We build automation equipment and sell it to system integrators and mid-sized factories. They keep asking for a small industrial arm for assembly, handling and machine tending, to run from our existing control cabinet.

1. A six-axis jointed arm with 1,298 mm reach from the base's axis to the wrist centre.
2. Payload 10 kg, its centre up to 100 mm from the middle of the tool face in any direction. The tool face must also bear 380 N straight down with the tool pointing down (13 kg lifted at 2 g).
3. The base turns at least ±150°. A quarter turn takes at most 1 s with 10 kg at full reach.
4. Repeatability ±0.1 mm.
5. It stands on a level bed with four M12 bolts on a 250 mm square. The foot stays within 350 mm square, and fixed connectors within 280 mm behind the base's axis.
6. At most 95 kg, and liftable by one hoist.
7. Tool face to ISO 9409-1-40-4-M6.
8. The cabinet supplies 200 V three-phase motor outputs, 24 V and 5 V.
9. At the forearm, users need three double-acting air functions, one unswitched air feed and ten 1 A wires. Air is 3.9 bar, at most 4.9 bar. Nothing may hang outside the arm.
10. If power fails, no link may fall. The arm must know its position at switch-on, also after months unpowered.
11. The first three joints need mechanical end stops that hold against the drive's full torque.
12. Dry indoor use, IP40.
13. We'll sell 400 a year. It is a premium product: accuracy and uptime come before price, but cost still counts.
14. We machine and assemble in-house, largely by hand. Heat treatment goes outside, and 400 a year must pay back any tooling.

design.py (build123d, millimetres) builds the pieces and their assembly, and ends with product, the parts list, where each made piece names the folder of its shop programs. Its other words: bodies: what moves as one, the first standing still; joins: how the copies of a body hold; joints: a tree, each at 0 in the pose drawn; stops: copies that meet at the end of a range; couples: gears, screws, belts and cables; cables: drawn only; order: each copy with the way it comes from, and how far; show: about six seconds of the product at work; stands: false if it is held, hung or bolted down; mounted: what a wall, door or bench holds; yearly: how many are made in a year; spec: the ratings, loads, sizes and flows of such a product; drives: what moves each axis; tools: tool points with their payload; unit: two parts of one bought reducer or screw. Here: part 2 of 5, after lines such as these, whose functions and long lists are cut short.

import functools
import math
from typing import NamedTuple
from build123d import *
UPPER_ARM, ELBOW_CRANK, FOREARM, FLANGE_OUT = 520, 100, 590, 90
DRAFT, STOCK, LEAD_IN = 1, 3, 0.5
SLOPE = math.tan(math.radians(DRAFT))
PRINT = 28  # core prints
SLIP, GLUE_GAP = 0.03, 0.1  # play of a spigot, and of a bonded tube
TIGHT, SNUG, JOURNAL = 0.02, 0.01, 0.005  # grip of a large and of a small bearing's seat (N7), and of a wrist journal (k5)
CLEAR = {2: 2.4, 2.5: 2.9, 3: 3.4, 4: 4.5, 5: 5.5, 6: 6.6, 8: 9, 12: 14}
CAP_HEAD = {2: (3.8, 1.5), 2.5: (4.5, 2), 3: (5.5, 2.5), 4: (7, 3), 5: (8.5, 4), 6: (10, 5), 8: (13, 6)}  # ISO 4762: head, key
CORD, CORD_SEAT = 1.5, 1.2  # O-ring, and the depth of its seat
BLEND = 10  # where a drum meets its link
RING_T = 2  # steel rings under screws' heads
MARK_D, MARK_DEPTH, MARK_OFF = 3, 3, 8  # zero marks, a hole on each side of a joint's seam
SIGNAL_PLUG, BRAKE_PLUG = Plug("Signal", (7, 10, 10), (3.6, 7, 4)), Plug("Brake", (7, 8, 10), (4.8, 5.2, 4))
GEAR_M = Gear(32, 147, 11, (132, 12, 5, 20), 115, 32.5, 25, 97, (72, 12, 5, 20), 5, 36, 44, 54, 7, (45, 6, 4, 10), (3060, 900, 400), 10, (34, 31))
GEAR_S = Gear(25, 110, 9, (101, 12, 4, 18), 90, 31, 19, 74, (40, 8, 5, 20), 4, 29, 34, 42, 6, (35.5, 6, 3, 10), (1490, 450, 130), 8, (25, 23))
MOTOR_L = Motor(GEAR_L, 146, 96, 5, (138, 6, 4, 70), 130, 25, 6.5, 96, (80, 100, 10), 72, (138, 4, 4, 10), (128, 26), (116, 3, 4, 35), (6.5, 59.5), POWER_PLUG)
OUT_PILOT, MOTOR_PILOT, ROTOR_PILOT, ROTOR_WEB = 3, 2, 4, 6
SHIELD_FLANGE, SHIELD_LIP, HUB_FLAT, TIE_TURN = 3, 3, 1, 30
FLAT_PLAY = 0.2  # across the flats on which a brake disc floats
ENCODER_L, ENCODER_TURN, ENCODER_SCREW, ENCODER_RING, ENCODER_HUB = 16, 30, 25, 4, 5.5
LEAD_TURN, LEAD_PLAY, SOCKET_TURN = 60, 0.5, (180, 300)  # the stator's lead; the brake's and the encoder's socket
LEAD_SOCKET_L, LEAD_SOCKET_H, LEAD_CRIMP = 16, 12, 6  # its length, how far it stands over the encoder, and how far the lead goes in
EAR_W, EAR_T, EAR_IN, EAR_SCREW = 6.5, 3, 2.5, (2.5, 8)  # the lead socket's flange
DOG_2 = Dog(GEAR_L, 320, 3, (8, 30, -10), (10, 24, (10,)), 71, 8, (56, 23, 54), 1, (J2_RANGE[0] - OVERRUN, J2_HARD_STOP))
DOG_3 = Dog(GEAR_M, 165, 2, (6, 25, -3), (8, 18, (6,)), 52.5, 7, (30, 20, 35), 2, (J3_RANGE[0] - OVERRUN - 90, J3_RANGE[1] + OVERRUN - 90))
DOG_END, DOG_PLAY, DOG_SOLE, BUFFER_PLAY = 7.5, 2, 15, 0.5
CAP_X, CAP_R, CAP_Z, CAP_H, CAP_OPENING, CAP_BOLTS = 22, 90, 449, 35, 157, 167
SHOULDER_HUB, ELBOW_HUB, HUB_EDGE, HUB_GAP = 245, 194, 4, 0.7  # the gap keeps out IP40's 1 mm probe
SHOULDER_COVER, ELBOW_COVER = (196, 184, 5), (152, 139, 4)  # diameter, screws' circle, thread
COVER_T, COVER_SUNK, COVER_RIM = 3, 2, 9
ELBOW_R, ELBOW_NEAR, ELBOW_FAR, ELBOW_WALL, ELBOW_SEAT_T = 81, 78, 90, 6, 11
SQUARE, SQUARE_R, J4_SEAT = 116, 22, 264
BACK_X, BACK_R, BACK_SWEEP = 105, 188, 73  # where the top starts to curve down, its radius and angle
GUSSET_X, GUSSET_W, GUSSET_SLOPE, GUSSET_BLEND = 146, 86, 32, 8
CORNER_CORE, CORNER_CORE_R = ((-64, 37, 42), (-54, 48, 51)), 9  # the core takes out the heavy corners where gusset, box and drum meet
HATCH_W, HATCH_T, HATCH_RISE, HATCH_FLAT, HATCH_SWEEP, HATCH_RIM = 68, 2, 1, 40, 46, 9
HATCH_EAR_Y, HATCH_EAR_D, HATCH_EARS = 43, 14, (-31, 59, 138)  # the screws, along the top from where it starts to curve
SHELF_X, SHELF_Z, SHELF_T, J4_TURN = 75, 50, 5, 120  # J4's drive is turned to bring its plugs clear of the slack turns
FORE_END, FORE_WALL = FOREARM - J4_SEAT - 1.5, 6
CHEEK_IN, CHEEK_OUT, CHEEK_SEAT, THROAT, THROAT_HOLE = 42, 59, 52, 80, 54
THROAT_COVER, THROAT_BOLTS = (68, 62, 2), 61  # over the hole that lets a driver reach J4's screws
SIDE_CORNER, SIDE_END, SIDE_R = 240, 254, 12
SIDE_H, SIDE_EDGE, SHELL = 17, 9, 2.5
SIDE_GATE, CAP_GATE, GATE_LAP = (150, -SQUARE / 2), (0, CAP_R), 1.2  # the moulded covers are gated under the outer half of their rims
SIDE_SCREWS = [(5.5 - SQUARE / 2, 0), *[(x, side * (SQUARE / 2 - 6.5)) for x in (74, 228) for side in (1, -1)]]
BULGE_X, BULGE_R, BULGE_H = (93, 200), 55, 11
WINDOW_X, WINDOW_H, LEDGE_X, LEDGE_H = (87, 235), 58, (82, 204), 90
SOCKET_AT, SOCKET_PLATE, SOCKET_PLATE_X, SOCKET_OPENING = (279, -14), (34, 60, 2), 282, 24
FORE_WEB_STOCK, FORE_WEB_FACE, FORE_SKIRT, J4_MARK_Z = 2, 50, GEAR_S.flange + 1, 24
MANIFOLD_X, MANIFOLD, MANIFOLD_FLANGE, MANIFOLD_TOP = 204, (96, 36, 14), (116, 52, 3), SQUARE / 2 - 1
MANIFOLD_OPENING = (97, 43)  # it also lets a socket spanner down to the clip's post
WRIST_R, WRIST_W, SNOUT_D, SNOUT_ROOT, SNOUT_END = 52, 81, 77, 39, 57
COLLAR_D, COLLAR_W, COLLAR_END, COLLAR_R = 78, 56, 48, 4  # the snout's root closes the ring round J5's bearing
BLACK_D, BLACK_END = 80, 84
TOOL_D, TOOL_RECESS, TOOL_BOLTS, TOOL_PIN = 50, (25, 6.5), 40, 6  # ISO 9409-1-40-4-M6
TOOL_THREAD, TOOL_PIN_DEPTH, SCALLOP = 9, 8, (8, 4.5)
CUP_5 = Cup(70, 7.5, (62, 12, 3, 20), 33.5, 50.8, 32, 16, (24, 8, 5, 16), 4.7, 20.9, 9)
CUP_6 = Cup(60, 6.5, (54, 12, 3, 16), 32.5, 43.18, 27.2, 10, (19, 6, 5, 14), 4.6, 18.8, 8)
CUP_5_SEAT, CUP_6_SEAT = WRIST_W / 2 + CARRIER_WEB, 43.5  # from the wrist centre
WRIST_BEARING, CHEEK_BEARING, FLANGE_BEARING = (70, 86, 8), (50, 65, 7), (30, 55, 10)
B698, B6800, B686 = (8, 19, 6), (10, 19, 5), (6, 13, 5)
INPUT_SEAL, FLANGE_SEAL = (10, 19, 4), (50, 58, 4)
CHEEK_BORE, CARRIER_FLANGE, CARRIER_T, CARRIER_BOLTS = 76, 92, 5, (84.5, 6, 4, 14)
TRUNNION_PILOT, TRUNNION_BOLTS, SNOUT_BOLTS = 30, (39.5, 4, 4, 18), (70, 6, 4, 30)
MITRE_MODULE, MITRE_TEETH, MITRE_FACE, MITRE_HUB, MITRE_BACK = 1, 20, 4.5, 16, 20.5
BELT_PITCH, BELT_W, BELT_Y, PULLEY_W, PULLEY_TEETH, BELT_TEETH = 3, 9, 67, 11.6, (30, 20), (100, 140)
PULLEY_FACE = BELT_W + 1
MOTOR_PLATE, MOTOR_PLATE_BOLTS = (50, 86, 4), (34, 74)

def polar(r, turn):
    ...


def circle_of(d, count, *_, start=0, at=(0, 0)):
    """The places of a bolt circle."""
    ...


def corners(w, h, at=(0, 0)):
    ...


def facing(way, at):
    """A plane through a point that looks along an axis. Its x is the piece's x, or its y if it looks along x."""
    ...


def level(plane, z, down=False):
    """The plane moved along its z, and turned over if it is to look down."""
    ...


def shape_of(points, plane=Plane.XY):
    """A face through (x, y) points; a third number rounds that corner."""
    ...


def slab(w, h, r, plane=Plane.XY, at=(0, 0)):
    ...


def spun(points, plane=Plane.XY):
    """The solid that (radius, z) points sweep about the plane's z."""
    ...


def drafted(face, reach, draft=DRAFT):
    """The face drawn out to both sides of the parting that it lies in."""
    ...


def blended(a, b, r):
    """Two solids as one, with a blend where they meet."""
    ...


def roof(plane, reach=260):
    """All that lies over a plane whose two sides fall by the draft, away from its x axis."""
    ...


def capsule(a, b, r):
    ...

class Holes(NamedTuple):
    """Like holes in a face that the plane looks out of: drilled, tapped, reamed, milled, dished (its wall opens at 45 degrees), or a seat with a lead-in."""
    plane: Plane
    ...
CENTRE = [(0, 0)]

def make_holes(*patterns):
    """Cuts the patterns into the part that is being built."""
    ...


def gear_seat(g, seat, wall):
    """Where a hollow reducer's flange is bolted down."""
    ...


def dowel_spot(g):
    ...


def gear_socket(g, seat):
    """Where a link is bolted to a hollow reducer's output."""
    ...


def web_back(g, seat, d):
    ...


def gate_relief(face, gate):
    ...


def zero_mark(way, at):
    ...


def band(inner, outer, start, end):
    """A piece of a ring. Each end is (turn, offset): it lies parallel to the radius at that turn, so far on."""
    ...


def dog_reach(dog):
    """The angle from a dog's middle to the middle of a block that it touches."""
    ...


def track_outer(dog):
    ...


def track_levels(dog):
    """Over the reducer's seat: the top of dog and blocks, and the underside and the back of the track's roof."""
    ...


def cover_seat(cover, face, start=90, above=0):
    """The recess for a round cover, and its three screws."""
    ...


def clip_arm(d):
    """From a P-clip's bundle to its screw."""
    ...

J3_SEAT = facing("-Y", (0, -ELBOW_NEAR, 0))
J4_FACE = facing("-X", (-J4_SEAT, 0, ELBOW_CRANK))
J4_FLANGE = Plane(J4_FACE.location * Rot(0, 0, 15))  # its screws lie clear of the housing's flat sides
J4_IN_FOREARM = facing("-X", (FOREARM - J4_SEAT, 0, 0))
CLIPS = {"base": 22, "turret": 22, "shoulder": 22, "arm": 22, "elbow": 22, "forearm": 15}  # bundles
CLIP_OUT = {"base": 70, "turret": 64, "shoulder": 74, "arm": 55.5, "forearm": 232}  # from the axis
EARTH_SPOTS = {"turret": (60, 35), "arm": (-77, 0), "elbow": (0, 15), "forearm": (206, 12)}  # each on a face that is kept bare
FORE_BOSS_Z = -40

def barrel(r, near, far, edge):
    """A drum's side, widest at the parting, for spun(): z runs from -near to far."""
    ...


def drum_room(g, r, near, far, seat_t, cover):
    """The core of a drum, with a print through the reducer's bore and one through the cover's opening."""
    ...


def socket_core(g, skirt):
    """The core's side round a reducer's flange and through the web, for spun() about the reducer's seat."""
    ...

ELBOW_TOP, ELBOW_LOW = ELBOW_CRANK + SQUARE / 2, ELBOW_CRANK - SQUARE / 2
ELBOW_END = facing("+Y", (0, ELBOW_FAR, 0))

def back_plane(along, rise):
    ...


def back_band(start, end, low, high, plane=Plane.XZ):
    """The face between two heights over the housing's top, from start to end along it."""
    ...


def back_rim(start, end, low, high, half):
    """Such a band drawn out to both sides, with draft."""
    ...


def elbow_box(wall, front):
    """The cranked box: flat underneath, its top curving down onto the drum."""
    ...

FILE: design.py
def gusset(wall):
    drop = math.tan(math.radians(GUSSET_SLOPE))
    tip = -GUSSET_X - 14 / drop + wall / math.sin(math.radians(GUSSET_SLOPE))
    with BuildPart() as web:
        add(drafted(shape_of([(tip, ELBOW_LOW + 14), (-30, ELBOW_LOW + 14), (-30, ELBOW_LOW + 14 + (tip + 30) * drop)], Plane.XZ), GUSSET_W / 2 - wall))
        fillet([f.edges().sort_by(SortBy.LENGTH)[-1] for f in web.faces().filter_by(Plane.XZ)], 7 - wall / 2)
    return web.part


HATCH_END = math.radians(HATCH_SWEEP) * BACK_R
HATCH_SCREWS = [Holes(back_plane(s, HATCH_RISE), [(0, -y), (0, y)], 4, wall, "tapped", True)
                for s, y, wall in zip(HATCH_EARS, (HATCH_EAR_Y, HATCH_EAR_Y, HATCH_W / 2 - 5), (12.5, 12.5, 8))]
ELBOW_J3_HOLES = {"reducer face": Holes(J3_SEAT, CENTRE, 2 * ELBOW_R + 6, 0, "milled", above=STOCK + 1), **gear_seat(GEAR_M, J3_SEAT, ELBOW_SEAT_T), **cover_seat(ELBOW_COVER, ELBOW_END, -90)}
ELBOW_J4_HOLES = {**gear_seat(GEAR_S, J4_FLANGE, 10),
                  "clip post": Holes(facing("+Z", (-SHELF_X, 0, SHELF_Z)), [(0, -4)], 5, SHELF_T, "tapped", True),
                  "earth screw": Holes(facing("+Z", (-SHELF_X, 0, SHELF_Z)), [EARTH_SPOTS["elbow"]], 5, SHELF_T, "tapped", True)}
ELBOW_MARKS = [zero_mark("+X", (ELBOW_R - 0.5, MARK_OFF - ELBOW_NEAR, 0)), zero_mark("+Y", (MARK_OFF - J4_SEAT, SQUARE / 2, ELBOW_CRANK + J4_MARK_Z))]


@functools.cache
def elbow_skin():
    drum = spun(barrel(ELBOW_R - 0.5, ELBOW_NEAR + STOCK, ELBOW_FAR, HUB_EDGE), facing("+Y", (0, 0, 0)).rotated((0, 60, 0)))
    body = blended(blended(elbow_box(0, J4_SEAT + STOCK + 1), drum, BLEND), gusset(0), GUSSET_BLEND)
    with BuildPart() as skin:
        add(body)
        add(back_rim(-HATCH_FLAT, HATCH_END, -8, HATCH_RISE + STOCK - 1, HATCH_W / 2))
        for s in HATCH_EARS[:2]:
            extrude(slab(HATCH_EAR_D, 2 * HATCH_EAR_Y + HATCH_EAR_D, HATCH_EAR_D / 2 - 0.1, back_plane(s, -16)), 16 + HATCH_RISE + STOCK - 1.5)
    return skin.part


@functools.cache
def elbow_room():
    bore = GEAR_S.body / 2 - STOCK
    with BuildPart() as room:
        add(elbow_box(ELBOW_WALL, J4_SEAT - 9))
        add(gusset(ELBOW_WALL))
        add([capsule(*[(x, side * y, z) for x, y, z in CORNER_CORE], CORNER_CORE_R) for side in (1, -1)])
        with Locations((-SHELF_X, 0, SHELF_Z - SHELF_T / 2)):  # a shelf ties the two sides and carries the clip
            Box(22, SQUARE, SHELF_T, mode=Mode.SUBTRACT)
        add(back_rim(HATCH_RIM - HATCH_FLAT, HATCH_END - HATCH_RIM, -20, PRINT, HATCH_W / 2 - 11))
        add(spun(drum_room(GEAR_M, ELBOW_R - ELBOW_WALL, ELBOW_NEAR, ELBOW_FAR, ELBOW_SEAT_T, ELBOW_COVER), facing("+Y", (0, 0, 0)).rotated((0, 60, 0))))
        add(spun([(0, -20), (bore, -20), (bore, PRINT), (0, PRINT + 3)], J4_FACE))
    return room.part


def make_elbow_housing():
    with BuildPart() as elbow:
        add(elbow_skin())
        add(elbow_room(), mode=Mode.SUBTRACT)
        split(bisect_by=J4_FACE, keep=Keep.BOTTOM)
        extrude(back_band(-HATCH_FLAT - 12, HATCH_END + 6, HATCH_RISE, HATCH_RISE + 8), SQUARE / 2, both=True, mode=Mode.SUBTRACT)
        make_holes(*ELBOW_J3_HOLES.values(), *ELBOW_J4_HOLES.values(), *HATCH_SCREWS, *ELBOW_MARKS)
    return elbow.part


def belt_centres(teeth):
    """The distance between the two pulleys that a belt of so many teeth runs on."""
    big, small = (n * BELT_PITCH / math.tau for n in PULLEY_TEETH)
    straight = teeth * BELT_PITCH - math.pi * (big + small)
    return (straight + math.sqrt(straight ** 2 - 8 * (big - small) ** 2)) / 4


SERVO_X = [belt_centres(teeth) for teeth in BELT_TEETH]  # J5 is driven from the far side, J6 from the near one
MANIFOLD_FACE = facing("+Z", (MANIFOLD_X, 0, MANIFOLD_TOP))
MANIFOLD_SCREWS = corners(MANIFOLD_FLANGE[0] - 10, MANIFOLD_FLANGE[1] - 10)
SOCKET_FACE = facing("+Z", (0, 0, MANIFOLD_TOP))
SOCKET_SCREWS = corners(SOCKET_PLATE[0] - 8, SOCKET_PLATE[1] - 8, (SOCKET_PLATE_X, 0))


def cheek_holes(way, servo_x):
    sign = 1 if way == "+Y" else -1
    face, seat = facing(way, (0, sign * CHEEK_OUT, 0)), facing(way, (0, sign * CHEEK_SEAT, 0))
    return {"carrier recess": Holes(face, CENTRE, CARRIER_FLANGE + 1, CHEEK_OUT - CHEEK_SEAT, "milled"),
            "cheek bore": Holes(seat, CENTRE, CHEEK_BORE, CHEEK_SEAT - CHEEK_IN + 1, "seat", True),
            "carrier screws": Holes(seat, circle_of(*CARRIER_BOLTS, start=30), 4, CHEEK_SEAT - CHEEK_IN, "tapped", True),
            "motor plate screws": Holes(seat, corners(*MOTOR_PLATE_BOLTS, (servo_x, 0)), 4, CHEEK_SEAT - CHEEK_IN, "tapped", True),
            "cover screws": Holes(face, SIDE_SCREWS, 4, 8.5, "tapped"),
            "gate relief": gate_relief(face, SIDE_GATE)}


CHEEK_HOLES = {"+Y": cheek_holes("+Y", SERVO_X[0]), "-Y": cheek_holes("-Y", SERVO_X[1])}
THROAT_FACE = facing("-X", (THROAT, 0, 0))
FOREARM_HOLES = {"skirt bore": Holes(facing("+X", (FORE_END, 0, 0)), CENTRE, FORE_SKIRT, FORE_END - J4_IN_FOREARM.origin.X + GEAR_S.out_z - OUT_PILOT, "seat"),
                 **gear_socket(GEAR_S, J4_IN_FOREARM),
                 "throat screws": Holes(THROAT_FACE, circle_of(THROAT_BOLTS, 2), 3, FORE_WALL + 1, "tapped", True),
                 "manifold screws": Holes(MANIFOLD_FACE, MANIFOLD_SCREWS, 3, FORE_WALL - 1, "tapped", True),
                 "socket opening": Holes(SOCKET_FACE, [SOCKET_AT], SOCKET_OPENING, FORE_WALL, "milled", True),
                 "socket screws": Holes(SOCKET_FACE, SOCKET_SCREWS, 3, FORE_WALL - 1, "tapped", True),
                 "web": web_back(GEAR_S, J4_IN_FOREARM, FORE_WEB_FACE),
                 "clip post": Holes(facing("+Z", (0, 0, FORE_BOSS_Z)), [(CLIP_OUT["forearm"], -clip_arm(CLIPS["forearm"]))], 5, 10, "tapped"),
                 "earth screw": Holes(facing("+Z", (0, 0, FORE_BOSS_Z)), [EARTH_SPOTS["forearm"]], 5, 10, "tapped"),
                 "J4 mark": zero_mark("+Y", (FORE_END - MARK_OFF, SQUARE / 2, J4_MARK_Z)),
                 "J5 mark": zero_mark("+Z", (0, CHEEK_IN + MARK_OFF, SQUARE / 2))}


def side_outline(plane, inset=0):
    """The outline of a cheek and its cover: round at the wrist, bowed at the back."""
    half = SQUARE / 2 - inset
    with BuildSketch() as outline:
        with BuildLine():
            ThreePointArc((0, half), (-half, 0), (0, -half))
            Line((0, -half), (SIDE_CORNER - inset / 2, -half))
            ThreePointArc((SIDE_CORNER - inset / 2, -half), (SIDE_END - inset, 0), (SIDE_CORNER - inset / 2, half))
            Line((SIDE_CORNER - inset / 2, half), (0, half))
        make_face()
        fillet(outline.vertices().group_by(Axis.X)[-1], SIDE_R - inset)
    face = outline.face()
    return plane * (face if face.normal_at().Z > 0 else -face)


@functools.cache
def forearm_skin():
    half, lean = SQUARE / 2, SQUARE / 2 * SLOPE
    with BuildPart() as skin:
        extrude(side_outline(Plane.XZ), CHEEK_OUT + STOCK + 1, both=True)
        for way in ("+Y", "-Y"):
            add(roof(level(facing(way, (0, 0, 0)), CHEEK_OUT + STOCK)), mode=Mode.SUBTRACT)
        neck = [(half, 0), (half - lean, half, SQUARE_R), (lean - half, half, SQUARE_R), (-half, 0), (lean - half, -half, SQUARE_R), (half - lean, -half, SQUARE_R)]
        extrude(shape_of(neck, Plane.YZ.offset(SIDE_CORNER - 20)), FORE_END + STOCK + 1 - SIDE_CORNER + 20)
        add(roof(facing("+X", (FORE_END + STOCK, 0, 0))), mode=Mode.SUBTRACT)
        add(drafted(slab(2 * THROAT, 2 * CHEEK_IN, 8), half + 2, draft=-DRAFT), mode=Mode.SUBTRACT)
    return skin.part


@functools.cache
def forearm_room():
    inner, web = SQUARE - 2 * FORE_WALL, J4_IN_FOREARM.origin.X - GEAR_S.out_z - GEAR_S.web - FORE_WEB_STOCK
    with BuildPart() as room:
        extrude(slab(2 * CHEEK_IN, inner, 3, Plane.YZ.offset(THROAT + FORE_WALL + 1)), web - THROAT - FORE_WALL - 1)
        extrude(slab(inner - 1, inner, SQUARE_R - FORE_WALL, Plane.YZ.offset(SIDE_CORNER)), web - SIDE_CORNER)
        for name in ("clip post", "earth screw"):
            add(spun([(0, -SQUARE / 2), (9, -SQUARE / 2), (7, FORE_BOSS_Z), (0, FORE_BOSS_Z)], Plane(origin=FOREARM_HOLES[name].spots[0])), mode=Mode.SUBTRACT)
        extrude(slab(WINDOW_X[1] - WINDOW_X[0], WINDOW_H, 6, Plane.XZ, (sum(WINDOW_X) / 2, 0)), CHEEK_OUT + PRINT, both=True)
        add(spun([*socket_core(GEAR_S, FORE_SKIRT / 2 - STOCK), (0, GEAR_S.out_z + GEAR_S.web + STOCK)], J4_IN_FOREARM))
        add(spun([(0, -20), (THROAT_HOLE / 2, -20), (THROAT_HOLE / 2, 20), (0, 23)], THROAT_FACE))
    return room.part


def make_forearm():
    with BuildPart() as forearm:
        add(forearm_skin())
        add(forearm_room(), mode=Mode.SUBTRACT)
        split(bisect_by=facing("+X", (FORE_END, 0, 0)), keep=Keep.BOTTOM)
        for way, holes in CHEEK_HOLES.items():
            face = level(facing(way, (0, 0, 0)), CHEEK_OUT)
            split(bisect_by=face, keep=Keep.BOTTOM)
            extrude(slab(LEDGE_X[1] - LEDGE_X[0], LEDGE_H, 6, face, (sum(LEDGE_X) / 2, 0)), CHEEK_SEAT - CHEEK_OUT, mode=Mode.SUBTRACT)
            make_holes(*holes.values())
        extrude(slab(MANIFOLD_FLANGE[0] + 1, MANIFOLD_FLANGE[1] + 1, 5.5, MANIFOLD_FACE), 2, mode=Mode.SUBTRACT)
        extrude(slab(*MANIFOLD_OPENING, 5.5, MANIFOLD_FACE), -FORE_WALL - 1, mode=Mode.SUBTRACT)
        extrude(slab(SOCKET_PLATE[0] + 1, SOCKET_PLATE[1] + 1, 5.5, SOCKET_FACE, (SOCKET_PLATE_X, 0)), 2, mode=Mode.SUBTRACT)
        make_holes(*FOREARM_HOLES.values())
    return forearm.part


# ---------------------------------------------------------------- covers
def round_cover(cover):
    d, bolts, m = cover
    with BuildPart() as disc:
        Cylinder(d / 2, COVER_T, align=(Align.CENTER, Align.CENTER, Align.MIN))
        make_holes(Holes(Plane.XY.offset(COVER_T), circle_of(bolts, 3, start=90), CLEAR[m], COVER_T))
    return disc.part


def make_shoulder_cover():
    return round_cover(SHOULDER_COVER)


def make_elbow_cover():
    return round_cover(ELBOW_COVER)


NOTCH_W, NOTCH_FLOOR = 9, 3
SIDE_NOTCHES = [(x, y, 180 if y == 0 else math.copysign(90, y)) for x, y in SIDE_SCREWS]
CAP_NOTCHES = [(*polar(CAP_BOLTS / 2, turn), turn) for turn in (45, 135, 225, 315)]


def notch(x, y, turn, wall=0):
    """The pocket for a screw's head, open to the rim."""
    w = NOTCH_W / 2 + wall
    face = shape_of([(-w, -w, w - 0.1), (20, -w), (20, w), (-w, w, w - 0.1)], Plane(Pos(x, y, -2 if wall else NOTCH_FLOOR) * Rot(0, 0, turn)))
    return Solid.extrude_taper(face, (0, 0, 40), -2)


def side_cover_body(wall=0):
    with BuildPart() as body:
        extrude(side_outline(Plane.XY, wall), SIDE_H - wall, taper=2)
        fillet(body.faces().sort_by(Axis.Z)[-1].edges(), SIDE_EDGE - wall)
        bulge = capsule(*[(x, 0, SIDE_H + BULGE_H - BULGE_R) for x in BULGE_X], BULGE_R - wall).rotate(Axis((0, 0, SIDE_H + BULGE_H - BULGE_R), (1, 0, 0)), 180)
        add(bulge.split(Plane.XY.offset(SIDE_H - wall - 2), Keep.TOP))
        fillet(body.faces().filter_by(Plane.XY).sort_by(Axis.Z)[-1].inner_wires()[0].edges(), 10 + wall)
    return body.part


def cap_body(wall=0):
    r, h = CAP_R - wall, CAP_H - wall
    with BuildPart() as body:
        with BuildSketch(Plane.XZ):
            with BuildLine():
                Bezier((r, 0), (r - 6, h * 0.6), (r * 0.6, h), (20, h))
                Polyline((20, h), (0, h), (0, 0), (r, 0))
            make_face()
        revolve(axis=Axis.Z)
    return body.part


def shell_room(body, notches):
    """The inside of a moulded cover: its walls follow the screws' pockets."""
    with BuildPart() as room:
        add(body(SHELL))
        add([notch(*n, SHELL - 0.5) for n in notches], mode=Mode.SUBTRACT)
        fillet([e for e in room.edges(Select.NEW) if e.center().Z > 0.1], SHELL / 2)
    return room.part

def shell_cover(body, notches):
    with BuildPart() as cover:
        add(body())
        add([notch(*n) for n in notches], mode=Mode.SUBTRACT)
        add(shell_room(body, notches), mode=Mode.SUBTRACT)
        make_holes(Holes(Plane.XY.offset(NOTCH_FLOOR), [n[:2] for n in notches], CLEAR[4], NOTCH_FLOOR))
    return cover.part


def make_forearm_cover():
    return shell_cover(side_cover_body, SIDE_NOTCHES)


def make_turret_cap():
    return shell_cover(cap_body, CAP_NOTCHES)


# ---------------------------------------------------------------- turned pieces
class Turned(NamedTuple):
    """A round piece along z from start: (diameter, up to z) for each step outside and inside, then its holes."""
    start: float
    outside: list
    inside: list = []
    holes: dict = {}

    @property
    def end(self):
        return self.outside[-1][1]

    def sides(self):
        """The outer and the inner side as (radius, z) points, each standing edge broken by a lead-in."""
        loop = []
        for steps, way in ((self.outside, 1), (self.inside or [(0, self.end)], -1)):
            levels = [self.start] + [z for _, z in steps]
            loop += [(d / 2, z, way) for k, (d, _) in enumerate(steps) for z in levels[k:k + 2]][::way]
        sides = {1: [], -1: []}
        for a, b, c in zip(loop[-1:] + loop, loop, loop[1:] + loop[:1]):
            p, q = Vector(a[:2]) - Vector(b[:2]), Vector(c[:2]) - Vector(b[:2])
            step = abs(p.X + q.X)
            size = 0 if q.cross(p).Z <= 0 or not b[0] else step if step < 1.2 * LEAD_IN else round(min(LEAD_IN, 0.3 * p.length, 0.3 * q.length), 1)
            sides[b[2]] += [tuple(Vector(b[:2]) + v.normalized() * size)[:2] for v in (p, q)] if size >= 0.15 else [b[:2]]
        outer, inner = ([p for k, p in enumerate(side) if k == 0 or math.dist(p, side[k - 1]) > 1e-6] for side in sides.values())
        return outer, inner[::-1]


def turned(piece):
    outer, inner = piece.sides()
    with BuildPart() as part:
        revolve(shape_of(outer + inner[::-1], Plane.XZ), Axis.Z)
        make_holes(*piece.holes.values())
    return part.part


def top(z):
    return facing("+Z", (0, 0, z))


def under(z):
    return facing("-Z", (0, 0, z))


def clear_holes(plane, bolts, depth, start=0):
    return Holes(plane, circle_of(*bolts, start=start), CLEAR[bolts[2]], depth, through=True)


def tapped_holes(plane, bolts, depth, through=False, start=0):
    return Holes(plane, circle_of(*bolts, start=start), bolts[2], depth, "tapped", through)


# ---------------------------------------------------------------- the hollow drives of J1 to J4
class Levels(NamedTuple):
    stack: float
    stack_end: float
    bearing: float
    housing_end: float
    brake: float
    encoder: float
    shaft_end: float
    end: float


def levels(m):
    """Where the parts of a motor start, along its axis."""
    stack = m.front_t + 1.5 + m.overhang
    bearing = stack + m.stack + m.overhang + 1.5
    brake = bearing + m.bearing[2] + SHIELD_LIP
    end = brake + m.brake[1] + ENCODER_L
    return Levels(stack, stack + m.stack, bearing, brake - SHIELD_FLANGE, brake, brake + m.brake[1], end - 2 * ENCODER_RING, end)


def lead_spot(m, turn=LEAD_TURN):
    return polar(m.lead[1], turn)


def encoder_bolts(m):
    return *m.brake_bolts[:3], ENCODER_SCREW


def motor_housing(m):
    z = levels(m)
    return Turned(-MOTOR_PILOT, [(m.pilot - SLIP, 0), (m.housing, z.housing_end)], [(m.bearing[0] + 2, m.front_t), (m.stator - 3, z.stack), (m.stator + 0.05, z.housing_end)],
                  {**{f"tie screws, from the {end}": Holes(face, circle_of(*m.tie_bolts, start=TIE_TURN), CLEAR[m.tie_bolts[2]], z.housing_end / 2 + 1)
                      for end, face in (("front", under(0)), ("back", top(z.housing_end)))},
                   "shield screws": tapped_holes(top(z.housing_end), m.rear_bolts, m.rear_bolts[3] - SHIELD_FLANGE + 1, start=45)})


def rotor_shaft(m):
    g, z, d = m.gear, levels(m), m.bearing[0]
    return Turned(g.in_z - ROTOR_PILOT, [(d, z.stack - 3), (d + 5, z.stack), (d + 2 - SLIP, z.bearing), (d + SNUG, z.bearing + m.bearing[2] + 1), (d - 1 - SLIP, z.shaft_end)],
                  [(g.in_d + SLIP, g.in_z), (g.bore, g.in_z + ROTOR_WEB), (m.hollow, z.shaft_end)],
                  {"input screws": clear_holes(under(g.in_z), g.in_bolts, ROTOR_WEB)})


def across_flats(m):
    """The rotor shaft's two flats drive the brake disc, which floats on them."""
    return m.bearing[0] - 1 - 2 * HUB_FLAT


def lip_bore(m):
    """The end shield's bore, which centres the brake."""
    return m.bearing[1] - 4


def hub_room(m):
    """The brake's bore, which centres the encoder."""
    return m.bearing[0] + 10


def end_shield(m):
    """Its bearing is bonded in where the reducer's input holds the rotor, clear of the lip."""
    z = levels(m)
    return Turned(z.bearing, [(m.stator, z.housing_end), (m.housing, z.brake)], [(m.bearing[1] + SLIP, z.housing_end + 0.3), (lip_bore(m), z.brake)],
                  {"shield screws": clear_holes(top(z.brake), m.rear_bolts, SHIELD_FLANGE, 45),
                   "tie screws": clear_holes(top(z.brake), m.tie_bolts, SHIELD_FLANGE, TIE_TURN),
                   "brake screws": tapped_holes(top(z.brake), m.brake_bolts, z.brake - z.bearing, True)})


def cable_tube(m):
    g = m.gear
    return Turned(-g.depth - levels(m).end - 2, [(g.tube[0], g.out_z + g.web)], [(g.tube[1], g.out_z + g.web)])


def make_motor_housing(m):
    return turned(motor_housing(m))


def make_rotor_shaft(m):
    z = levels(m)
    with BuildPart() as shaft:
        add(turned(rotor_shaft(m)))
        with Locations((0, 0, z.brake + 1)), PolarLocations((across_flats(m) - FLAT_PLAY) / 2, 2, start_angle=90):
            Box(2 * HUB_FLAT, m.bearing[0], z.end - z.brake, align=(Align.MIN, Align.CENTER, Align.MIN), mode=Mode.SUBTRACT)
    return shaft.part


def slotted(m, piece):
    """The lead's slot is open to the rim, so that the lead is laid in with its socket on."""
    with BuildPart() as part:
        add(turned(piece))
        with BuildSketch(top(piece.start)):
            with PolarLocations(m.lead[1] + m.housing / 4, 1, LEAD_TURN):
                SlotCenterToCenter(m.housing / 2, m.lead[0] + LEAD_PLAY)
        extrude(amount=piece.end - piece.start, mode=Mode.SUBTRACT)
    return part.part


def make_end_shield(m):
    return slotted(m, end_shield(m))


def make_cable_tube(m):
    return turned(cable_tube(m))


def reducer_housing(m):
    g, face = m.gear, top(m.gear.flange_t)
    holes = {"flange screws": clear_holes(face, g.flange_bolts, g.flange_t),
             "motor screws": tapped_holes(under(-g.depth), m.tie_bolts, m.tie_bolts[3] - levels(m).brake + 1.5, start=TIE_TURN)}
    for dog in (DOG_2, DOG_3):
        if dog.gear is g:
            _, own, dowels = dog_spots(dog, dog.turn)
            holes |= {"dog's screw": Holes(face, own, dog.own_screw[0], g.flange_t, "tapped", True), "dog's dowels": Holes(face, dowels, dog.dowels[0], dog.dowels[1] / 2)}
    return Turned(-g.depth, [(g.body - SLIP, 0), (g.flange, g.flange_t), (g.body, g.out_z - OUT_PILOT - 1)],
                  [(m.pilot, MOTOR_PILOT + 0.5 - g.depth), (g.shaft + 0.9, 2), (g.out_d + 0.9, g.out_z - OUT_PILOT - 1)], holes)


def input_end(g):
    """J4's input shaft ends under the output's threads, which lie close to it."""
    return g.out_z - (2 * g.out_bolts[2] + 4 if g is GEAR_S else 1)


def reducer_output(m):
    g = m.gear
    lip = [(g.bore, g.out_z)] if g is GEAR_S else []
    return Turned(2.3, [(g.out_d - SLIP, g.out_z)], [(g.shaft + 0.9, input_end(g) + 1), *lip],
                  {"link screws": tapped_holes(top(g.out_z), g.out_bolts, 2 * g.out_bolts[2]), "dowel": Holes(top(g.out_z), dowel_spot(g), g.dowel + SLIP, 1.5 * g.dowel)})


def reducer_input(m):
    g = m.gear
    return Turned(-g.depth - g.in_z, [(g.in_d, -g.depth - 0.4), (g.shaft, input_end(g))], [(g.bore, input_end(g))],
                  {"rotor screws": Holes(under(-g.depth - g.in_z), circle_of(*g.in_bolts), g.in_bolts[2], 5, "tapped", True)})


def ring(outer, inner, low, high):
    return spun([(inner / 2, low), (outer / 2, low), (outer / 2, high), (inner / 2, high)])


def stator_slots(m):
    z = levels(m)
    slot = shape_of([(m.rotor / 2 + 1.6, -m.rotor / 24), (m.stator / 2 - 3.5, -m.stator / 22), (m.stator / 2 - 3.5, m.stator / 22), (m.rotor / 2 + 1.6, m.rotor / 24)], top(z.stack))
    return [Rot(0, 0, 20 * k) * Solid.extrude(slot, (0, 0, m.stack)) for k in range(18)]


def make_stator(m):
    z = levels(m)
    with BuildPart() as stator:
        add(ring(m.stator, m.rotor + 1.2, z.stack, z.stack_end))
        add(stator_slots(m), mode=Mode.SUBTRACT)
    return stator.part


def make_windings(m):
    z = levels(m)
    with BuildPart() as windings:
        add(stator_slots(m))
        add([ring(m.stator - 5, m.rotor + 2, low, low + m.overhang) for low in (z.stack - m.overhang, z.stack_end)])
        with Locations((*lead_spot(m), z.stack_end + 1)):  # the potting runs on round the phase leads, as their bush in the end shield
            Cylinder(m.lead[0] / 2, z.brake - z.stack_end, align=(Align.CENTER, Align.CENTER, Align.MIN))
    return windings.part


def make_rotor(m):
    z = levels(m)
    with BuildPart() as rotor:
        add(ring(m.rotor, m.bearing[0] + 2, z.stack, z.stack_end))
        with Locations((0, 0, z.stack + m.stack / 2)), PolarLocations(m.rotor / 2, 20):  # gaps between the magnets
            Box(2, 1, m.stack, mode=Mode.SUBTRACT)
    return rotor.part


SOCKET_H = 6


def plug_noses(kind, place, grip=0):
    """A plug's noses, one corner of each cut off as its key."""
    w, h = (kind.nose[0] + grip) / 2, (kind.nose[1] + grip) / 2
    nose = Solid.extrude(shape_of([(-w, -h), (w, -h), (w, h - 1.2), (w - 1.2, h), (-w, h)]), (0, 0, -kind.nose[2]))
    return [place * Pos(0, (k - (kind.noses - 1) / 2) * kind.pitch, 0) * nose for k in range(kind.noses)]


def socket_place(m, turn, rise=SOCKET_H):
    return Pos(*lead_spot(m, turn), levels(m).end + rise) * Rot(0, 0, turn)


def rim_notch(r, turn, size, low=0, high=200):
    """Room for something so large at r, open to the rim."""
    return Rot(0, 0, turn) * Solid.make_box(20, size[1] + 1, high - low, Plane(origin=(r - size[0] / 2 - 0.4, -size[1] / 2 - 0.5, low)))


def brake_seat(m, inside):
    """The body of a brake, or of what stands for it: a spigot into the end shield, three screws of its own, and three threads for the encoder."""
    z = levels(m)
    return Turned(z.brake - MOTOR_PILOT, [(lip_bore(m) - SLIP, z.brake), (m.brake[0], z.encoder)], inside,
                  {"own screws": clear_holes(top(z.encoder), m.brake_bolts, m.brake[1]),
                   "encoder screws": tapped_holes(top(z.encoder), m.brake_bolts, ENCODER_SCREW - ENCODER_L + 1.5, start=ENCODER_TURN)})


def disc_d(m):
    return m.brake_bolts[0] - m.brake_bolts[2] - 3


def brake_body(m):
    z = levels(m)
    return brake_seat(m, [(m.bearing[0] + 2, z.brake + 3), (disc_d(m) + 1, z.brake + 7), (hub_room(m), z.encoder)])


def make_brake(m):
    with BuildPart() as brake:
        add(turned(brake_body(m)))
        add(rim_notch(m.lead[1], LEAD_TURN, (m.lead[0] + 1,) * 2), mode=Mode.SUBTRACT)
        with Locations(socket_place(m, SOCKET_TURN[0])):
            Box(*BRAKE_PLUG.body[:2], ENCODER_L + SOCKET_H + 1, align=(Align.CENTER, Align.CENTER, Align.MAX))
        add(plug_noses(BRAKE_PLUG, socket_place(m, SOCKET_TURN[0])), mode=Mode.SUBTRACT)
    return brake.part


def make_brake_disc(m):
    z, d = levels(m), m.bearing[0]
    with BuildPart() as disc:
        add(turned(Turned(z.brake + 3.2, [(disc_d(m), z.brake + 6.8), (d + 5, z.encoder - MOTOR_PILOT - 1)])))
        with BuildSketch(top(z.brake)):
            Circle((d - 1) / 2)
            Rectangle(d, across_flats(m), mode=Mode.INTERSECT)
        extrude(amount=m.brake[1], mode=Mode.SUBTRACT)
    return disc.part


def ear_spots(m):
    """The two screws of a lead socket, from its middle."""
    return [(-EAR_IN, side * (m.plug.body[1] + EAR_W) / 2) for side in (1, -1)]


def socket_threads(m):
    return Holes(Plane(socket_place(m, LEAD_TURN, 0)), ear_spots(m), EAR_SCREW[0], EAR_SCREW[1] - EAR_T + 1.5, "tapped")


def make_encoder(m):
    z, d, head = levels(m), m.bearing[0], CAP_HEAD[m.brake_bolts[2]][0]
    with BuildPart() as case:
        add(turned(Turned(z.encoder - MOTOR_PILOT, [(hub_room(m) - SLIP, z.encoder), (m.brake[0], z.end)], [(d + 7, z.encoder + 2), (d + 9, z.end - 1.8), (m.gear.tube[0] + 3, z.end)])))
        make_holes(clear_holes(top(z.end), m.brake_bolts, ENCODER_L, ENCODER_TURN), socket_threads(m))
        add([rim_notch(m.lead[1], LEAD_TURN, m.plug.body), rim_notch(m.lead[1], SOCKET_TURN[0], BRAKE_PLUG.body)], mode=Mode.SUBTRACT)
        add([rim_notch(m.brake_bolts[0] / 2, turn, (head, head), z.encoder, z.encoder + head) for turn in (0, 120, 240)], mode=Mode.SUBTRACT)  # over the brake's screws
        with Locations(socket_place(m, SOCKET_TURN[1])):
            Box(*SIGNAL_PLUG.body[:2], SOCKET_H + 1, align=(Align.CENTER, Align.CENTER, Align.MAX))
        add(plug_noses(SIGNAL_PLUG, socket_place(m, SOCKET_TURN[1])), mode=Mode.SUBTRACT)
    return case.part


def make_encoder_board(m):
    return ring(m.bearing[0] + 8.6, m.gear.tube[0] + 6, levels(m).end - 3.4, levels(m).end - 1.8)


def encoder_ring(m):
    """Its hub sits on the shaft's end, with a set screw on each flat. It leaves the whole hollow open for the rotor's screws."""
    end, d = levels(m).shaft_end, m.bearing[0]
    return Turned(end - ENCODER_HUB, [(d + 6, end + ENCODER_RING)], [(d - 1, end), (m.hollow, end + ENCODER_RING)],
                  {way: Holes(facing(way, (0, side * (d + 6) / 2, end - ENCODER_HUB / 2)), CENTRE, 3, 3.6, "tapped", True) for way, side in (("+Y", 1), ("-Y", -1))})


def make_encoder_ring(m):
    return turned(encoder_ring(m))


def encoder_spacer():
    """J1 has no brake."""
    return brake_seat(MOTOR_L, [(hub_room(MOTOR_L), levels(MOTOR_L).encoder)])


def make_encoder_spacer():
    return slotted(MOTOR_L, encoder_spacer())


def make_tube_guide():
    """A plain bush in J4's encoder: it steadies the free end of the cable tube."""
    d = GEAR_S.tube[0]
    return turned(Turned(-5.5, [(d + 3 + TIGHT, 0), (d + 7, 1.5)], [(d + 0.1, 1.5)]))


def make_plug(kind):
    with BuildPart() as plug:
        Box(*kind.body, align=(Align.CENTER, Align.CENTER, Align.MIN))
        add(plug_noses(kind, Location(), 2 * TIGHT))
    return plug.part


def make_lead_socket(m):
    """It is crimped on the loose stator's leads, and its flange is screwed to the encoder's case."""
    with BuildPart() as socket:
        Box(*m.plug.body[:2], LEAD_SOCKET_L, align=(Align.CENTER, Align.CENTER, Align.MAX))
        extrude(slab(EAR_W, m.plug.body[1] + 2 * EAR_W, EAR_W / 2 - 0.25, top(-LEAD_SOCKET_H), (-EAR_IN, 0)), EAR_T)
        make_holes(Holes(top(EAR_T - LEAD_SOCKET_H), ear_spots(m), CLEAR[EAR_SCREW[0]], EAR_T))
        add(plug_noses(m.plug, Location()), mode=Mode.SUBTRACT)
        make_holes(Holes(under(-LEAD_SOCKET_L), CENTRE, m.lead[0], LEAD_CRIMP))
    return socket.part


def screw_ring_blank(g):
    """It spreads the load of the screws' heads on a cast link."""
    circle, _, m, _ = g.out_bolts
    head = CAP_HEAD[m][0]
    return pierced(Face(Wire.make_circle((circle + head + 1) / 2)), (circle - head - 4, CENTRE), (CLEAR[m], circle_of(*g.out_bolts)))


def make_screw_ring(g):
    with BuildPart() as flat:
        extrude(screw_ring_blank(g), RING_T)
    return flat.part


def dog_height(dog):
    return track_levels(dog)[0] - dog.gear.flange_t


def dog_waist(dog):
    """Up to here a dog stands beside the reducer's body."""
    return dog.gear.out_z - OUT_PILOT + 0.5 - dog.gear.flange_t


def dog_spots(dog, turn=0):
    """The places of a dog's flange screws, of its own screw and of its dowels, with its middle at a turn."""
    circle, count, *_ = dog.gear.flange_bolts
    through = [(k - (dog.screws - 1) / 2) * 360 / count for k in range(dog.screws)]
    return [[polar(circle / 2, turn + t) for t in turns] for turns in (through, dog.own_screw[2:], dog.dowels[2])]


def dog_holes(dog):
    (through, own, dowels), h, holes = dog_spots(dog), dog_height(dog), {}
    for name, spots, m in (("flange screws", through, dog.gear.flange_bolts[2]), ("own screw", own, dog.own_screw[0])):
        holes[name] = Holes(top(DOG_SOLE), spots, CLEAR[m], DOG_SOLE, through=True)
        holes[f"counterbore for the {name}"] = Holes(top(h), spots, CAP_HEAD[m][0] + 1, h - DOG_SOLE, "milled")
    return {**holes, "dowels": Holes(under(0), [(x, -y) for x, y in dowels], dog.dowels[0], dog.dowels[1] / 2 + 0.5, "reamed")}


def dog_outline(dog, sole=False):
    """Its ends lie flat on the blocks."""
    reach, half = dog_reach(dog), dog.buffer[0] / 2
    face = band(dog.gear.body / 2 + 1 if sole else dog.track + DOG_PLAY, track_outer(dog) - DOG_PLAY, (-reach, half), (reach, -half))
    return face.fillet_2d(1, face.vertices())


def make_stop_dog(dog):
    with BuildPart() as block:
        extrude(dog_outline(dog, sole=True), dog_waist(dog))
        extrude(top(dog_waist(dog)) * dog_outline(dog), dog_height(dog) - dog_waist(dog))
        make_holes(*dog_holes(dog).values())
    return block.part


def make_buffer(dog):
    """Its inner side lies on x = 0, and it is struck along y."""
    length, width, height = dog.buffer
    with BuildPart() as block:
        Box(width, length, height, align=(Align.MIN, Align.CENTER, Align.MIN))
    return block.part


# ---------------------------------------------------------------- wrist: each round piece has its z along its axis, from the wrist centre
CUP_BOSS_T, CLAMP_T = 4, 5
CUP_5_CORD, SHIM_T = 54, 0.3  # bore of the O-rings on both faces of the J5 ring; the shim that sets the wrist's end play


def cup_end(c):
    """The flexspline's output face, from the ring's seat."""
    return c.hub_h + c.width - c.length


# both wave generators have their hubs inside the cups
CUP_5_END, RING_5_TOP = CUP_5_SEAT + cup_end(CUP_5), CUP_5_SEAT + CUP_5.width
CUP_6_END, HUB_6_END, RING_6_TOP = CUP_6_SEAT - cup_end(CUP_6), CUP_6_SEAT + CUP_6.hub_h, CUP_6_SEAT - CUP_6.width
CARRIER_TOP, WRIST_BEARING_Y, CHEEK_BEARING_Y, CHAMBER_END = CHEEK_SEAT + CARRIER_T, WRIST_W / 2 - WRIST_BEARING[2], 43, 12.5
BEARING_RELIEF = 0.3  # behind the inner ring of J5's bearing
PULLEY_HUB = 0.5
PULLEY_SEAT, SHAFT_END = BELT_Y - PULLEY_W / 2 - PULLEY_HUB, BELT_Y + PULLEY_FACE / 2
SEAL_END, INPUT_BEARING = PULLEY_SEAT - 0.2, RING_5_TOP + CORD_SEAT
SEAL_AT, INPUT_BEARING_END = SEAL_END - INPUT_SEAL[2], INPUT_BEARING + B6800[2]
CLAMP_5_TOP, CAP_5_TOP = CUP_5_END + CUP_BOSS_T + CLAMP_T, RING_5_TOP + 7
CAP_6_BACK, CAP_6_BEARING, ROLLERS_AT = RING_6_TOP - 4, 29, CUP_6_END + RING_T
ROLLERS_END, BLACK_JOINT, MITRE_SCREW, MITRE_KEY = ROLLERS_AT + FLANGE_BEARING[2], ROLLERS_AT - 4.5, 16.5, 15
CUP_6_ROOM, NIP = 45.5, 0.1  # round the flexing cup; the outer ring of the flange's bearing is clamped with so much to spare
# A dowel and a diamond pin centre J6's cap and circular spline on the carrier. The diamond's lands stand across the line between the two
RING_PIN, RING_PIN_TURN, RING_PIN_DEPTH, DIAMOND_LAND = (3, 16), 15, 6, 0.6
RING_PINS = circle_of(CUP_6.ring_bolts[0], 2, start=RING_PIN_TURN)
JACK_SCREWS = tapped_holes(top(CARRIER_TOP), (CARRIER_BOLTS[0], 2, 4), CARRIER_T, True)


class Key(NamedTuple):
    """DIN 6885 A."""
    width: float
    length: float
    in_shaft: float
    in_hub: float


KEY, SMALL_KEY = Key(3, 10, 1.8, 1.4), Key(2, 8, 1.2, 1)
ON_KEY = B698[0] / 2 + SMALL_KEY.width - SMALL_KEY.in_shaft  # where a hub's set screw bears

J5_CARRIER = Turned(WRIST_BEARING_Y, [(WRIST_BEARING[0] + JOURNAL, WRIST_BEARING_Y + WRIST_BEARING[2]), (CHEEK_BORE - SLIP, CHEEK_SEAT), (CARRIER_FLANGE, CARRIER_TOP)],
                    [(CUP_5.teeth_d + 2.2, CUP_5_SEAT - CORD_SEAT), (CUP_5_CORD + 2 * CORD, CUP_5_SEAT), (CUP_5.ring + SLIP, CARRIER_TOP)],
                    {"cheek screws": clear_holes(top(CARRIER_TOP), CARRIER_BOLTS, CARRIER_T, 30), "jacking threads": JACK_SCREWS,
                     "ring screws": tapped_holes(top(CUP_5_SEAT), CUP_5.ring_bolts, 6.3)._replace(run_out=2)})
J5_CAP = Turned(RING_5_TOP, [(CUP_5.ring, CAP_5_TOP), (28, SEAL_END)],
                [(CUP_5_CORD + 2 * CORD, INPUT_BEARING), (B6800[1] - SNUG, INPUT_BEARING_END), (16, SEAL_AT), (INPUT_SEAL[1] - TIGHT, SEAL_END)],
                {"ring screws": clear_holes(top(CAP_5_TOP), CUP_5.ring_bolts, CAP_5_TOP - RING_5_TOP)})
J5_CLAMP = Turned(CUP_5_END - 4, [(CUP_5.bore - SLIP, CUP_5_END + CUP_BOSS_T), (CUP_5.boss + 5, CLAMP_5_TOP)], [(10, CLAMP_5_TOP - B686[2]), (B686[1] - SNUG, CLAMP_5_TOP)],
                  {"cup screws": clear_holes(top(CLAMP_5_TOP), CUP_5.boss_bolts, CLAMP_T)})
INPUT_END = [(12, INPUT_BEARING), (B6800[0] + JOURNAL, PULLEY_SEAT), (B698[0] - 0.01, SHAFT_END)]  # collar, journal for bearing and seal, and the pulley's seat
J5_SHAFT = Turned(CLAMP_5_TOP - B686[2], [(B686[0] + JOURNAL, CLAMP_5_TOP), (8, CLAMP_5_TOP + 2), (CUP_5.shaft - 0.01, RING_5_TOP), *INPUT_END])
CHEEK_LIP = CHEEK_BEARING[1] - 5
CHEEK_HOUSING = Turned(CHEEK_BEARING_Y, [(CHEEK_BORE - SLIP, CHEEK_SEAT), (CARRIER_FLANGE, CARRIER_TOP)], [(CHEEK_BEARING[1] - TIGHT, CHEEK_BEARING_Y + CHEEK_BEARING[2] + SHIM_T), (CHEEK_LIP, CARRIER_TOP)],
                       {"cheek screws": clear_holes(top(CARRIER_TOP), CARRIER_BOLTS, CARRIER_T, 30), "jacking threads": JACK_SCREWS})
TRUNNION_FACE = CHEEK_BEARING_Y + CHEEK_BEARING[2] + 1
TRUNNION = Turned(MITRE_BACK, [(TRUNNION_PILOT - SLIP, WRIST_W / 2), (54, CHEEK_BEARING_Y), (CHEEK_BEARING[0] + JOURNAL, TRUNNION_FACE), (26, SEAL_END)],
                  [(B698[1] - SNUG, MITRE_BACK + B698[2]), (16, INPUT_BEARING), (B6800[1] - SNUG, SEAL_END)],
                  {"wrist screws": clear_holes(top(TRUNNION_FACE), TRUNNION_BOLTS, TRUNNION_FACE - WRIST_W / 2, 45)})
CROSS_SHAFT = Turned(8, [(B698[0] + JOURNAL, MITRE_BACK + B698[2]), (10, INPUT_BEARING - 4), *INPUT_END])
J6_CAP = Turned(MITRE_BACK, [(23, CAP_6_BACK - 3), (28, CAP_6_BACK), (CUP_6.ring - SLIP, RING_6_TOP)],
                [(B698[1] - SNUG, MITRE_BACK + B698[2]), (16, CAP_6_BEARING), (B698[1] - SNUG, RING_6_TOP - 1), (CUP_6_ROOM, RING_6_TOP)],
                {"ring screws": clear_holes(top(RING_6_TOP), CUP_6.ring_bolts, RING_6_TOP - CAP_6_BACK),
                 "dowels": Holes(top(RING_6_TOP), RING_PINS, RING_PIN[0], RING_6_TOP - CAP_6_BACK, "reamed", True)})
J6_SHAFT = Turned(8, [(B698[0] + JOURNAL, CAP_6_BEARING + B698[2]), (10.5, RING_6_TOP), (CUP_6.shaft - 0.01, HUB_6_END - 0.2)],
                  holes={"end screw": Holes(top(HUB_6_END - 0.2), CENTRE, 3, 8, "tapped")})
J6_CARRIER = Turned(CUP_6_SEAT, [(CUP_6.ring - SLIP, SNOUT_END), (BLACK_D, BLACK_JOINT), (FLANGE_BEARING[1] - SLIP, ROLLERS_AT)], [(CUP_6_ROOM, ROLLERS_AT)],
                    {"ring screws": tapped_holes(under(CUP_6_SEAT), CUP_6.ring_bolts, 6.5), "snout screws": clear_holes(top(BLACK_JOINT), SNOUT_BOLTS, BLACK_JOINT - SNOUT_END),
                     "dowels": Holes(under(CUP_6_SEAT), [(x, -y) for x, y in RING_PINS], RING_PIN[0], RING_PIN_DEPTH, "reamed")})
J6_HOUSING = Turned(BLACK_JOINT + NIP, [(BLACK_D, BLACK_END)],
                    [(FLANGE_BEARING[1] + 4, BLACK_JOINT + CORD_SEAT), (FLANGE_BEARING[1] - TIGHT, ROLLERS_END), (TOOL_D + 0.6, BLACK_END - FLANGE_SEAL[2]), (FLANGE_SEAL[1] - TIGHT, BLACK_END)],
                    {"snout screws": clear_holes(top(BLACK_END), SNOUT_BOLTS, BLACK_END - BLACK_JOINT),
                     "J6 mark": Holes(top(BLACK_END), [(0, SNOUT_BOLTS[0] / 2)], MARK_D, MARK_DEPTH)})  # its fellow is the tool's dowel hole
# Cup and retainer are bolted down solid on the flange's ground seat. That is ground to suit the bearing's inner ring, which the retainer's rim nips by 0.01.
TOOL_FLANGE = Turned(CUP_6_END - 3.5, [(CUP_6.bore - SLIP, ROLLERS_AT), (FLANGE_BEARING[0] + JOURNAL, ROLLERS_END), (33.5, ROLLERS_END + 0.5), (TOOL_D - 0.02, FLANGE_OUT)],
                     [(0, FLANGE_OUT - TOOL_RECESS[1]), (TOOL_RECESS[0], FLANGE_OUT)],
                     {"cup screws": tapped_holes(under(ROLLERS_AT), CUP_6.boss_bolts, 8),
                      "tool screws": Holes(top(FLANGE_OUT), circle_of(TOOL_BOLTS, 4, start=45), 6, TOOL_THREAD, "tapped", run_out=2),
                      "tool dowel": Holes(top(FLANGE_OUT), [(TOOL_BOLTS / 2, 0)], TOOL_PIN, TOOL_PIN_DEPTH, "reamed")})


def keyway(z, key=SMALL_KEY, shaft=B698[0]):
    """A key, and the floor that it lies on."""
    return key, facing("+X", (shaft / 2 - key.in_shaft, 0, z))


KEYWAYS = {"J5 shaft": [keyway(CUP_5_SEAT + 1.5, KEY, CUP_5.shaft), keyway(BELT_Y)], "Cross shaft": [keyway(MITRE_KEY), keyway(BELT_Y)],
           "J6 shaft": [keyway(MITRE_KEY), keyway(CUP_6_SEAT - 1)], "Servo rotor": [keyway(BELT_Y - CHEEK_SEAT)]}


def make_key(key):
    with BuildPart() as bar:
        with BuildSketch():
            SlotOverall(key.length, key.width, rotation=90)
        extrude(amount=key.width)
    return bar.part


def keyed(piece, keyways):
    with BuildPart() as shaft:
        add(turned(piece))
        add([floor * make_key(key) for key, floor in keyways], mode=Mode.SUBTRACT)
    return shaft.part


def hub_keyway(key=SMALL_KEY, bore=B698[0]):
    """The keyway through a hub."""
    return Solid.make_box(bore / 2 + key.in_hub, key.width, 80, Plane(origin=(0, -key.width / 2, -40)))


def make_j5_shaft():
    return keyed(J5_SHAFT, KEYWAYS["J5 shaft"])


def make_cross_shaft():
    return keyed(CROSS_SHAFT, KEYWAYS["Cross shaft"])


def make_j6_shaft():
    return keyed(J6_SHAFT, KEYWAYS["J6 shaft"])


def make_j5_carrier():
    return turned(J5_CARRIER)


def make_j5_cap():
    return turned(J5_CAP)


def make_j5_clamp_ring():
    return turned(J5_CLAMP)


def make_cheek_housing():
    return turned(CHEEK_HOUSING)


def make_shim():
    return ring(CHEEK_BEARING[1] - 0.1, CHEEK_LIP, 0, SHIM_T)


def make_trunnion():
    return turned(TRUNNION)


def make_j6_cap():
    return turned(J6_CAP)


def make_j6_carrier():
    return turned(J6_CARRIER)


def make_j6_housing():
    with BuildPart() as housing:
        add(turned(J6_HOUSING))
        with BuildSketch(top(BLACK_END)):  # the screws' heads lie in scallops of the rim
            with PolarLocations(SNOUT_BOLTS[0] / 2 + SCALLOP[0], SNOUT_BOLTS[1]):
                SlotCenterToCenter(2 * SCALLOP[0], SCALLOP[0])
        extrude(amount=-SCALLOP[1], mode=Mode.SUBTRACT)
    return housing.part


RING_HOLES = clear_holes(top(RING_T), CUP_6.boss_bolts, RING_T)


def flat_ring(d):
    with BuildPart() as flat:
        add(ring(d, CUP_6.bore + 0.4, 0, RING_T))
        make_holes(RING_HOLES)
    return flat.part


def make_j6_clamp_ring():
    return flat_ring(CUP_6.boss + 1.8)


def make_j6_retainer():
    """The cup's seat: ground flat and parallel within 0.005."""
    return flat_ring(FLANGE_BEARING[0] + 6)


def make_tool_flange():
    return turned(TOOL_FLANGE)


WRIST_FAR, WRIST_NEAR, SNOUT_FACE = facing("+Y", (0, WRIST_W / 2, 0)), facing("-Y", (0, -WRIST_W / 2, 0)), under(-SNOUT_END)
WRIST_LAND, WRIST_BLEND = SNOUT_D / 2 + 1, 9
GREASE_SEAT, GREASE_PORTS = WRIST_R - 3.5, [(0, -8), (0, 8)]  # sunk screws shut the mitre gears' filling port and its relief
WRIST_HOLES = {"bearing seat": Holes(WRIST_FAR, CENTRE, WRIST_BEARING[1] - TIGHT, WRIST_W / 2 - WRIST_BEARING_Y, "seat"),
               "bearing relief": Holes(facing("+Y", (0, WRIST_BEARING_Y, 0)), CENTRE, WRIST_BEARING[1] - 6, BEARING_RELIEF, "milled"),
               "cup room": Holes(facing("+Y", (0, WRIST_BEARING_Y - BEARING_RELIEF, 0)), CENTRE, CUP_5.teeth_d + 3.2, WRIST_BEARING_Y - BEARING_RELIEF - CUP_5_END, "milled"),
               "cup pilot": Holes(facing("+Y", (0, CUP_5_END, 0)), CENTRE, CUP_5.bore, CUP_5_END - CHAMBER_END, "seat", True),
               "cup screws": tapped_holes(facing("+Y", (0, CUP_5_END, 0)), CUP_5.boss_bolts, CUP_5_END - CHAMBER_END, True, 22.5),
               "gear chamber": Holes(WRIST_NEAR, CENTRE, TRUNNION_PILOT, WRIST_W / 2 + CHAMBER_END, "seat"),
               "trunnion screws": tapped_holes(WRIST_NEAR, TRUNNION_BOLTS, 9, start=45),
               "O-ring seat": Holes(SNOUT_FACE, CENTRE, CUP_6.ring + 3.6, CORD_SEAT, "milled"),
               "J6 bore": Holes(level(SNOUT_FACE, -CORD_SEAT), CENTRE, CUP_6.ring, SNOUT_END - CORD_SEAT - CAP_6_BACK + 3.5, "seat"),
               "pinion bore": Holes(under(3.5 - CAP_6_BACK), CENTRE, 24, CAP_6_BACK - 3.5 - 6, "milled", True),
               "snout screws": tapped_holes(SNOUT_FACE, SNOUT_BOLTS, 9),
               "plug seat": Holes(top(WRIST_R), GREASE_PORTS, 10.5, WRIST_R - GREASE_SEAT, "milled"),
               "grease port": Holes(top(GREASE_SEAT), GREASE_PORTS, 5, 8, "tapped"),
               "grease way": Holes(top(GREASE_SEAT), GREASE_PORTS, 4.2, GREASE_SEAT - 10, through=True),
               "J5 mark": zero_mark("+Z", (0, WRIST_W / 2 - MARK_OFF, WRIST_R))}


def wrist_outline():
    with BuildSketch() as outline:
        Circle(WRIST_R)
        split(bisect_by=Plane.XZ.offset(SNOUT_ROOT), keep=Keep.BOTTOM)
        Rectangle(2 * WRIST_LAND, SNOUT_END, align=(Align.CENTER, Align.MAX))
        fillet([v for v in outline.vertices() if -SNOUT_ROOT < v.Y < -WRIST_R / 2], WRIST_BLEND)
    return outline.face()


def collar_outline():
    """Round in front and behind like the snout, and as wide as the drum at its sides."""
    r, corner = COLLAR_D / 2, (COLLAR_W / 2, WRIST_W / 2)
    x, y = polar(r, math.degrees(math.atan2(corner[1], corner[0]) - math.acos(r / math.hypot(*corner))))
    with BuildSketch() as outline:
        with BuildLine():
            for side in (1, -1):
                ThreePointArc((side * x, -side * y), (side * r, 0), (side * x, side * y))
                Polyline(*[(side * u, side * v) for u, v in ((x, y), corner, (-corner[0], corner[1]), (-x, y))])
        make_face()
        fillet([v for v in outline.vertices() if abs(v.Y) > y + 1], COLLAR_R)
    face = outline.face()
    return face if face.normal_at().Z > 0 else -face

def make_wrist_housing():
    with BuildPart() as wrist:
        extrude(Plane.XZ * wrist_outline(), WRIST_W / 2, both=True)
        split(bisect_by=top(-SNOUT_ROOT), keep=Keep.TOP)
        extrude(under(-SNOUT_ROOT) * collar_outline(), COLLAR_END - SNOUT_ROOT)
        with BuildSketch(SNOUT_FACE):
            Circle(SNOUT_D / 2)
        extrude(amount=COLLAR_END - SNOUT_END)
        make_holes(*WRIST_HOLES.values())
    return wrist.part


def make_circular_spline(c):
    holes = {"screws": clear_holes(top(c.width), c.ring_bolts, c.width)}
    if c is CUP_6:
        holes["dowels"] = Holes(top(c.width), [(x, -y) for x, y in RING_PINS], RING_PIN[0], c.width, "reamed", True)
    return turned(Turned(0, [(c.ring, c.width)], [(1.002 * c.teeth_d, c.width)], holes))


def make_flexspline(c):
    r, low, t = 0.4965 * c.teeth_d, cup_end(c), 0.012 * c.teeth_d
    with BuildPart() as cup:
        revolve(shape_of([(c.bore / 2, low), (c.boss / 2, low), (c.boss / 2, low + 1), (r - t / 2, low + 1, 3 * t), (r - t / 2, -t), (r, 0), (r, c.width), (r - 1.5 * t, c.width),
                          (r - 1.5 * t, low + 1 + t, 2 * t), (c.boss / 2, low + 1 + t), (c.boss / 2, low + CUP_BOSS_T), (c.bore / 2, low + CUP_BOSS_T)], Plane.XZ), Axis.Z)
        make_holes(clear_holes(top(low + CUP_BOSS_T), c.boss_bolts, CUP_BOSS_T))
    return cup.part


def hub_screw(c):
    return Holes(facing("+Y", (0, c.hub / 2, c.width + c.hub_h / 2)), CENTRE, 3, (c.hub - c.shaft) / 2 + 0.3, "tapped", True)


def make_wave_generator(c):
    balls, ball = 0.41 * c.teeth_d, 0.07 * c.teeth_d
    with BuildPart() as generator:
        add([ring(0.95 * c.teeth_d, c.shaft, 0, c.width - 0.3), ring(c.hub, c.shaft, 0, c.width + c.hub_h)])
        add(ring(2 * balls + 0.8 * ball, 2 * balls - 0.8 * ball, c.width / 2, c.width), mode=Mode.SUBTRACT)
        with Locations((0, 0, c.width / 2)), PolarLocations(balls, 23):
            Sphere(ball / 2)
        make_holes(hub_screw(c))
        add(hub_keyway(KEY if c is CUP_5 else SMALL_KEY, c.shaft), mode=Mode.SUBTRACT)
    return generator.part


MITRE_HOLE = Holes(facing("+X", (MITRE_HUB / 2, 0, MITRE_SCREW)), CENTRE, 3, MITRE_HUB / 2 - ON_KEY, "tapped", True)
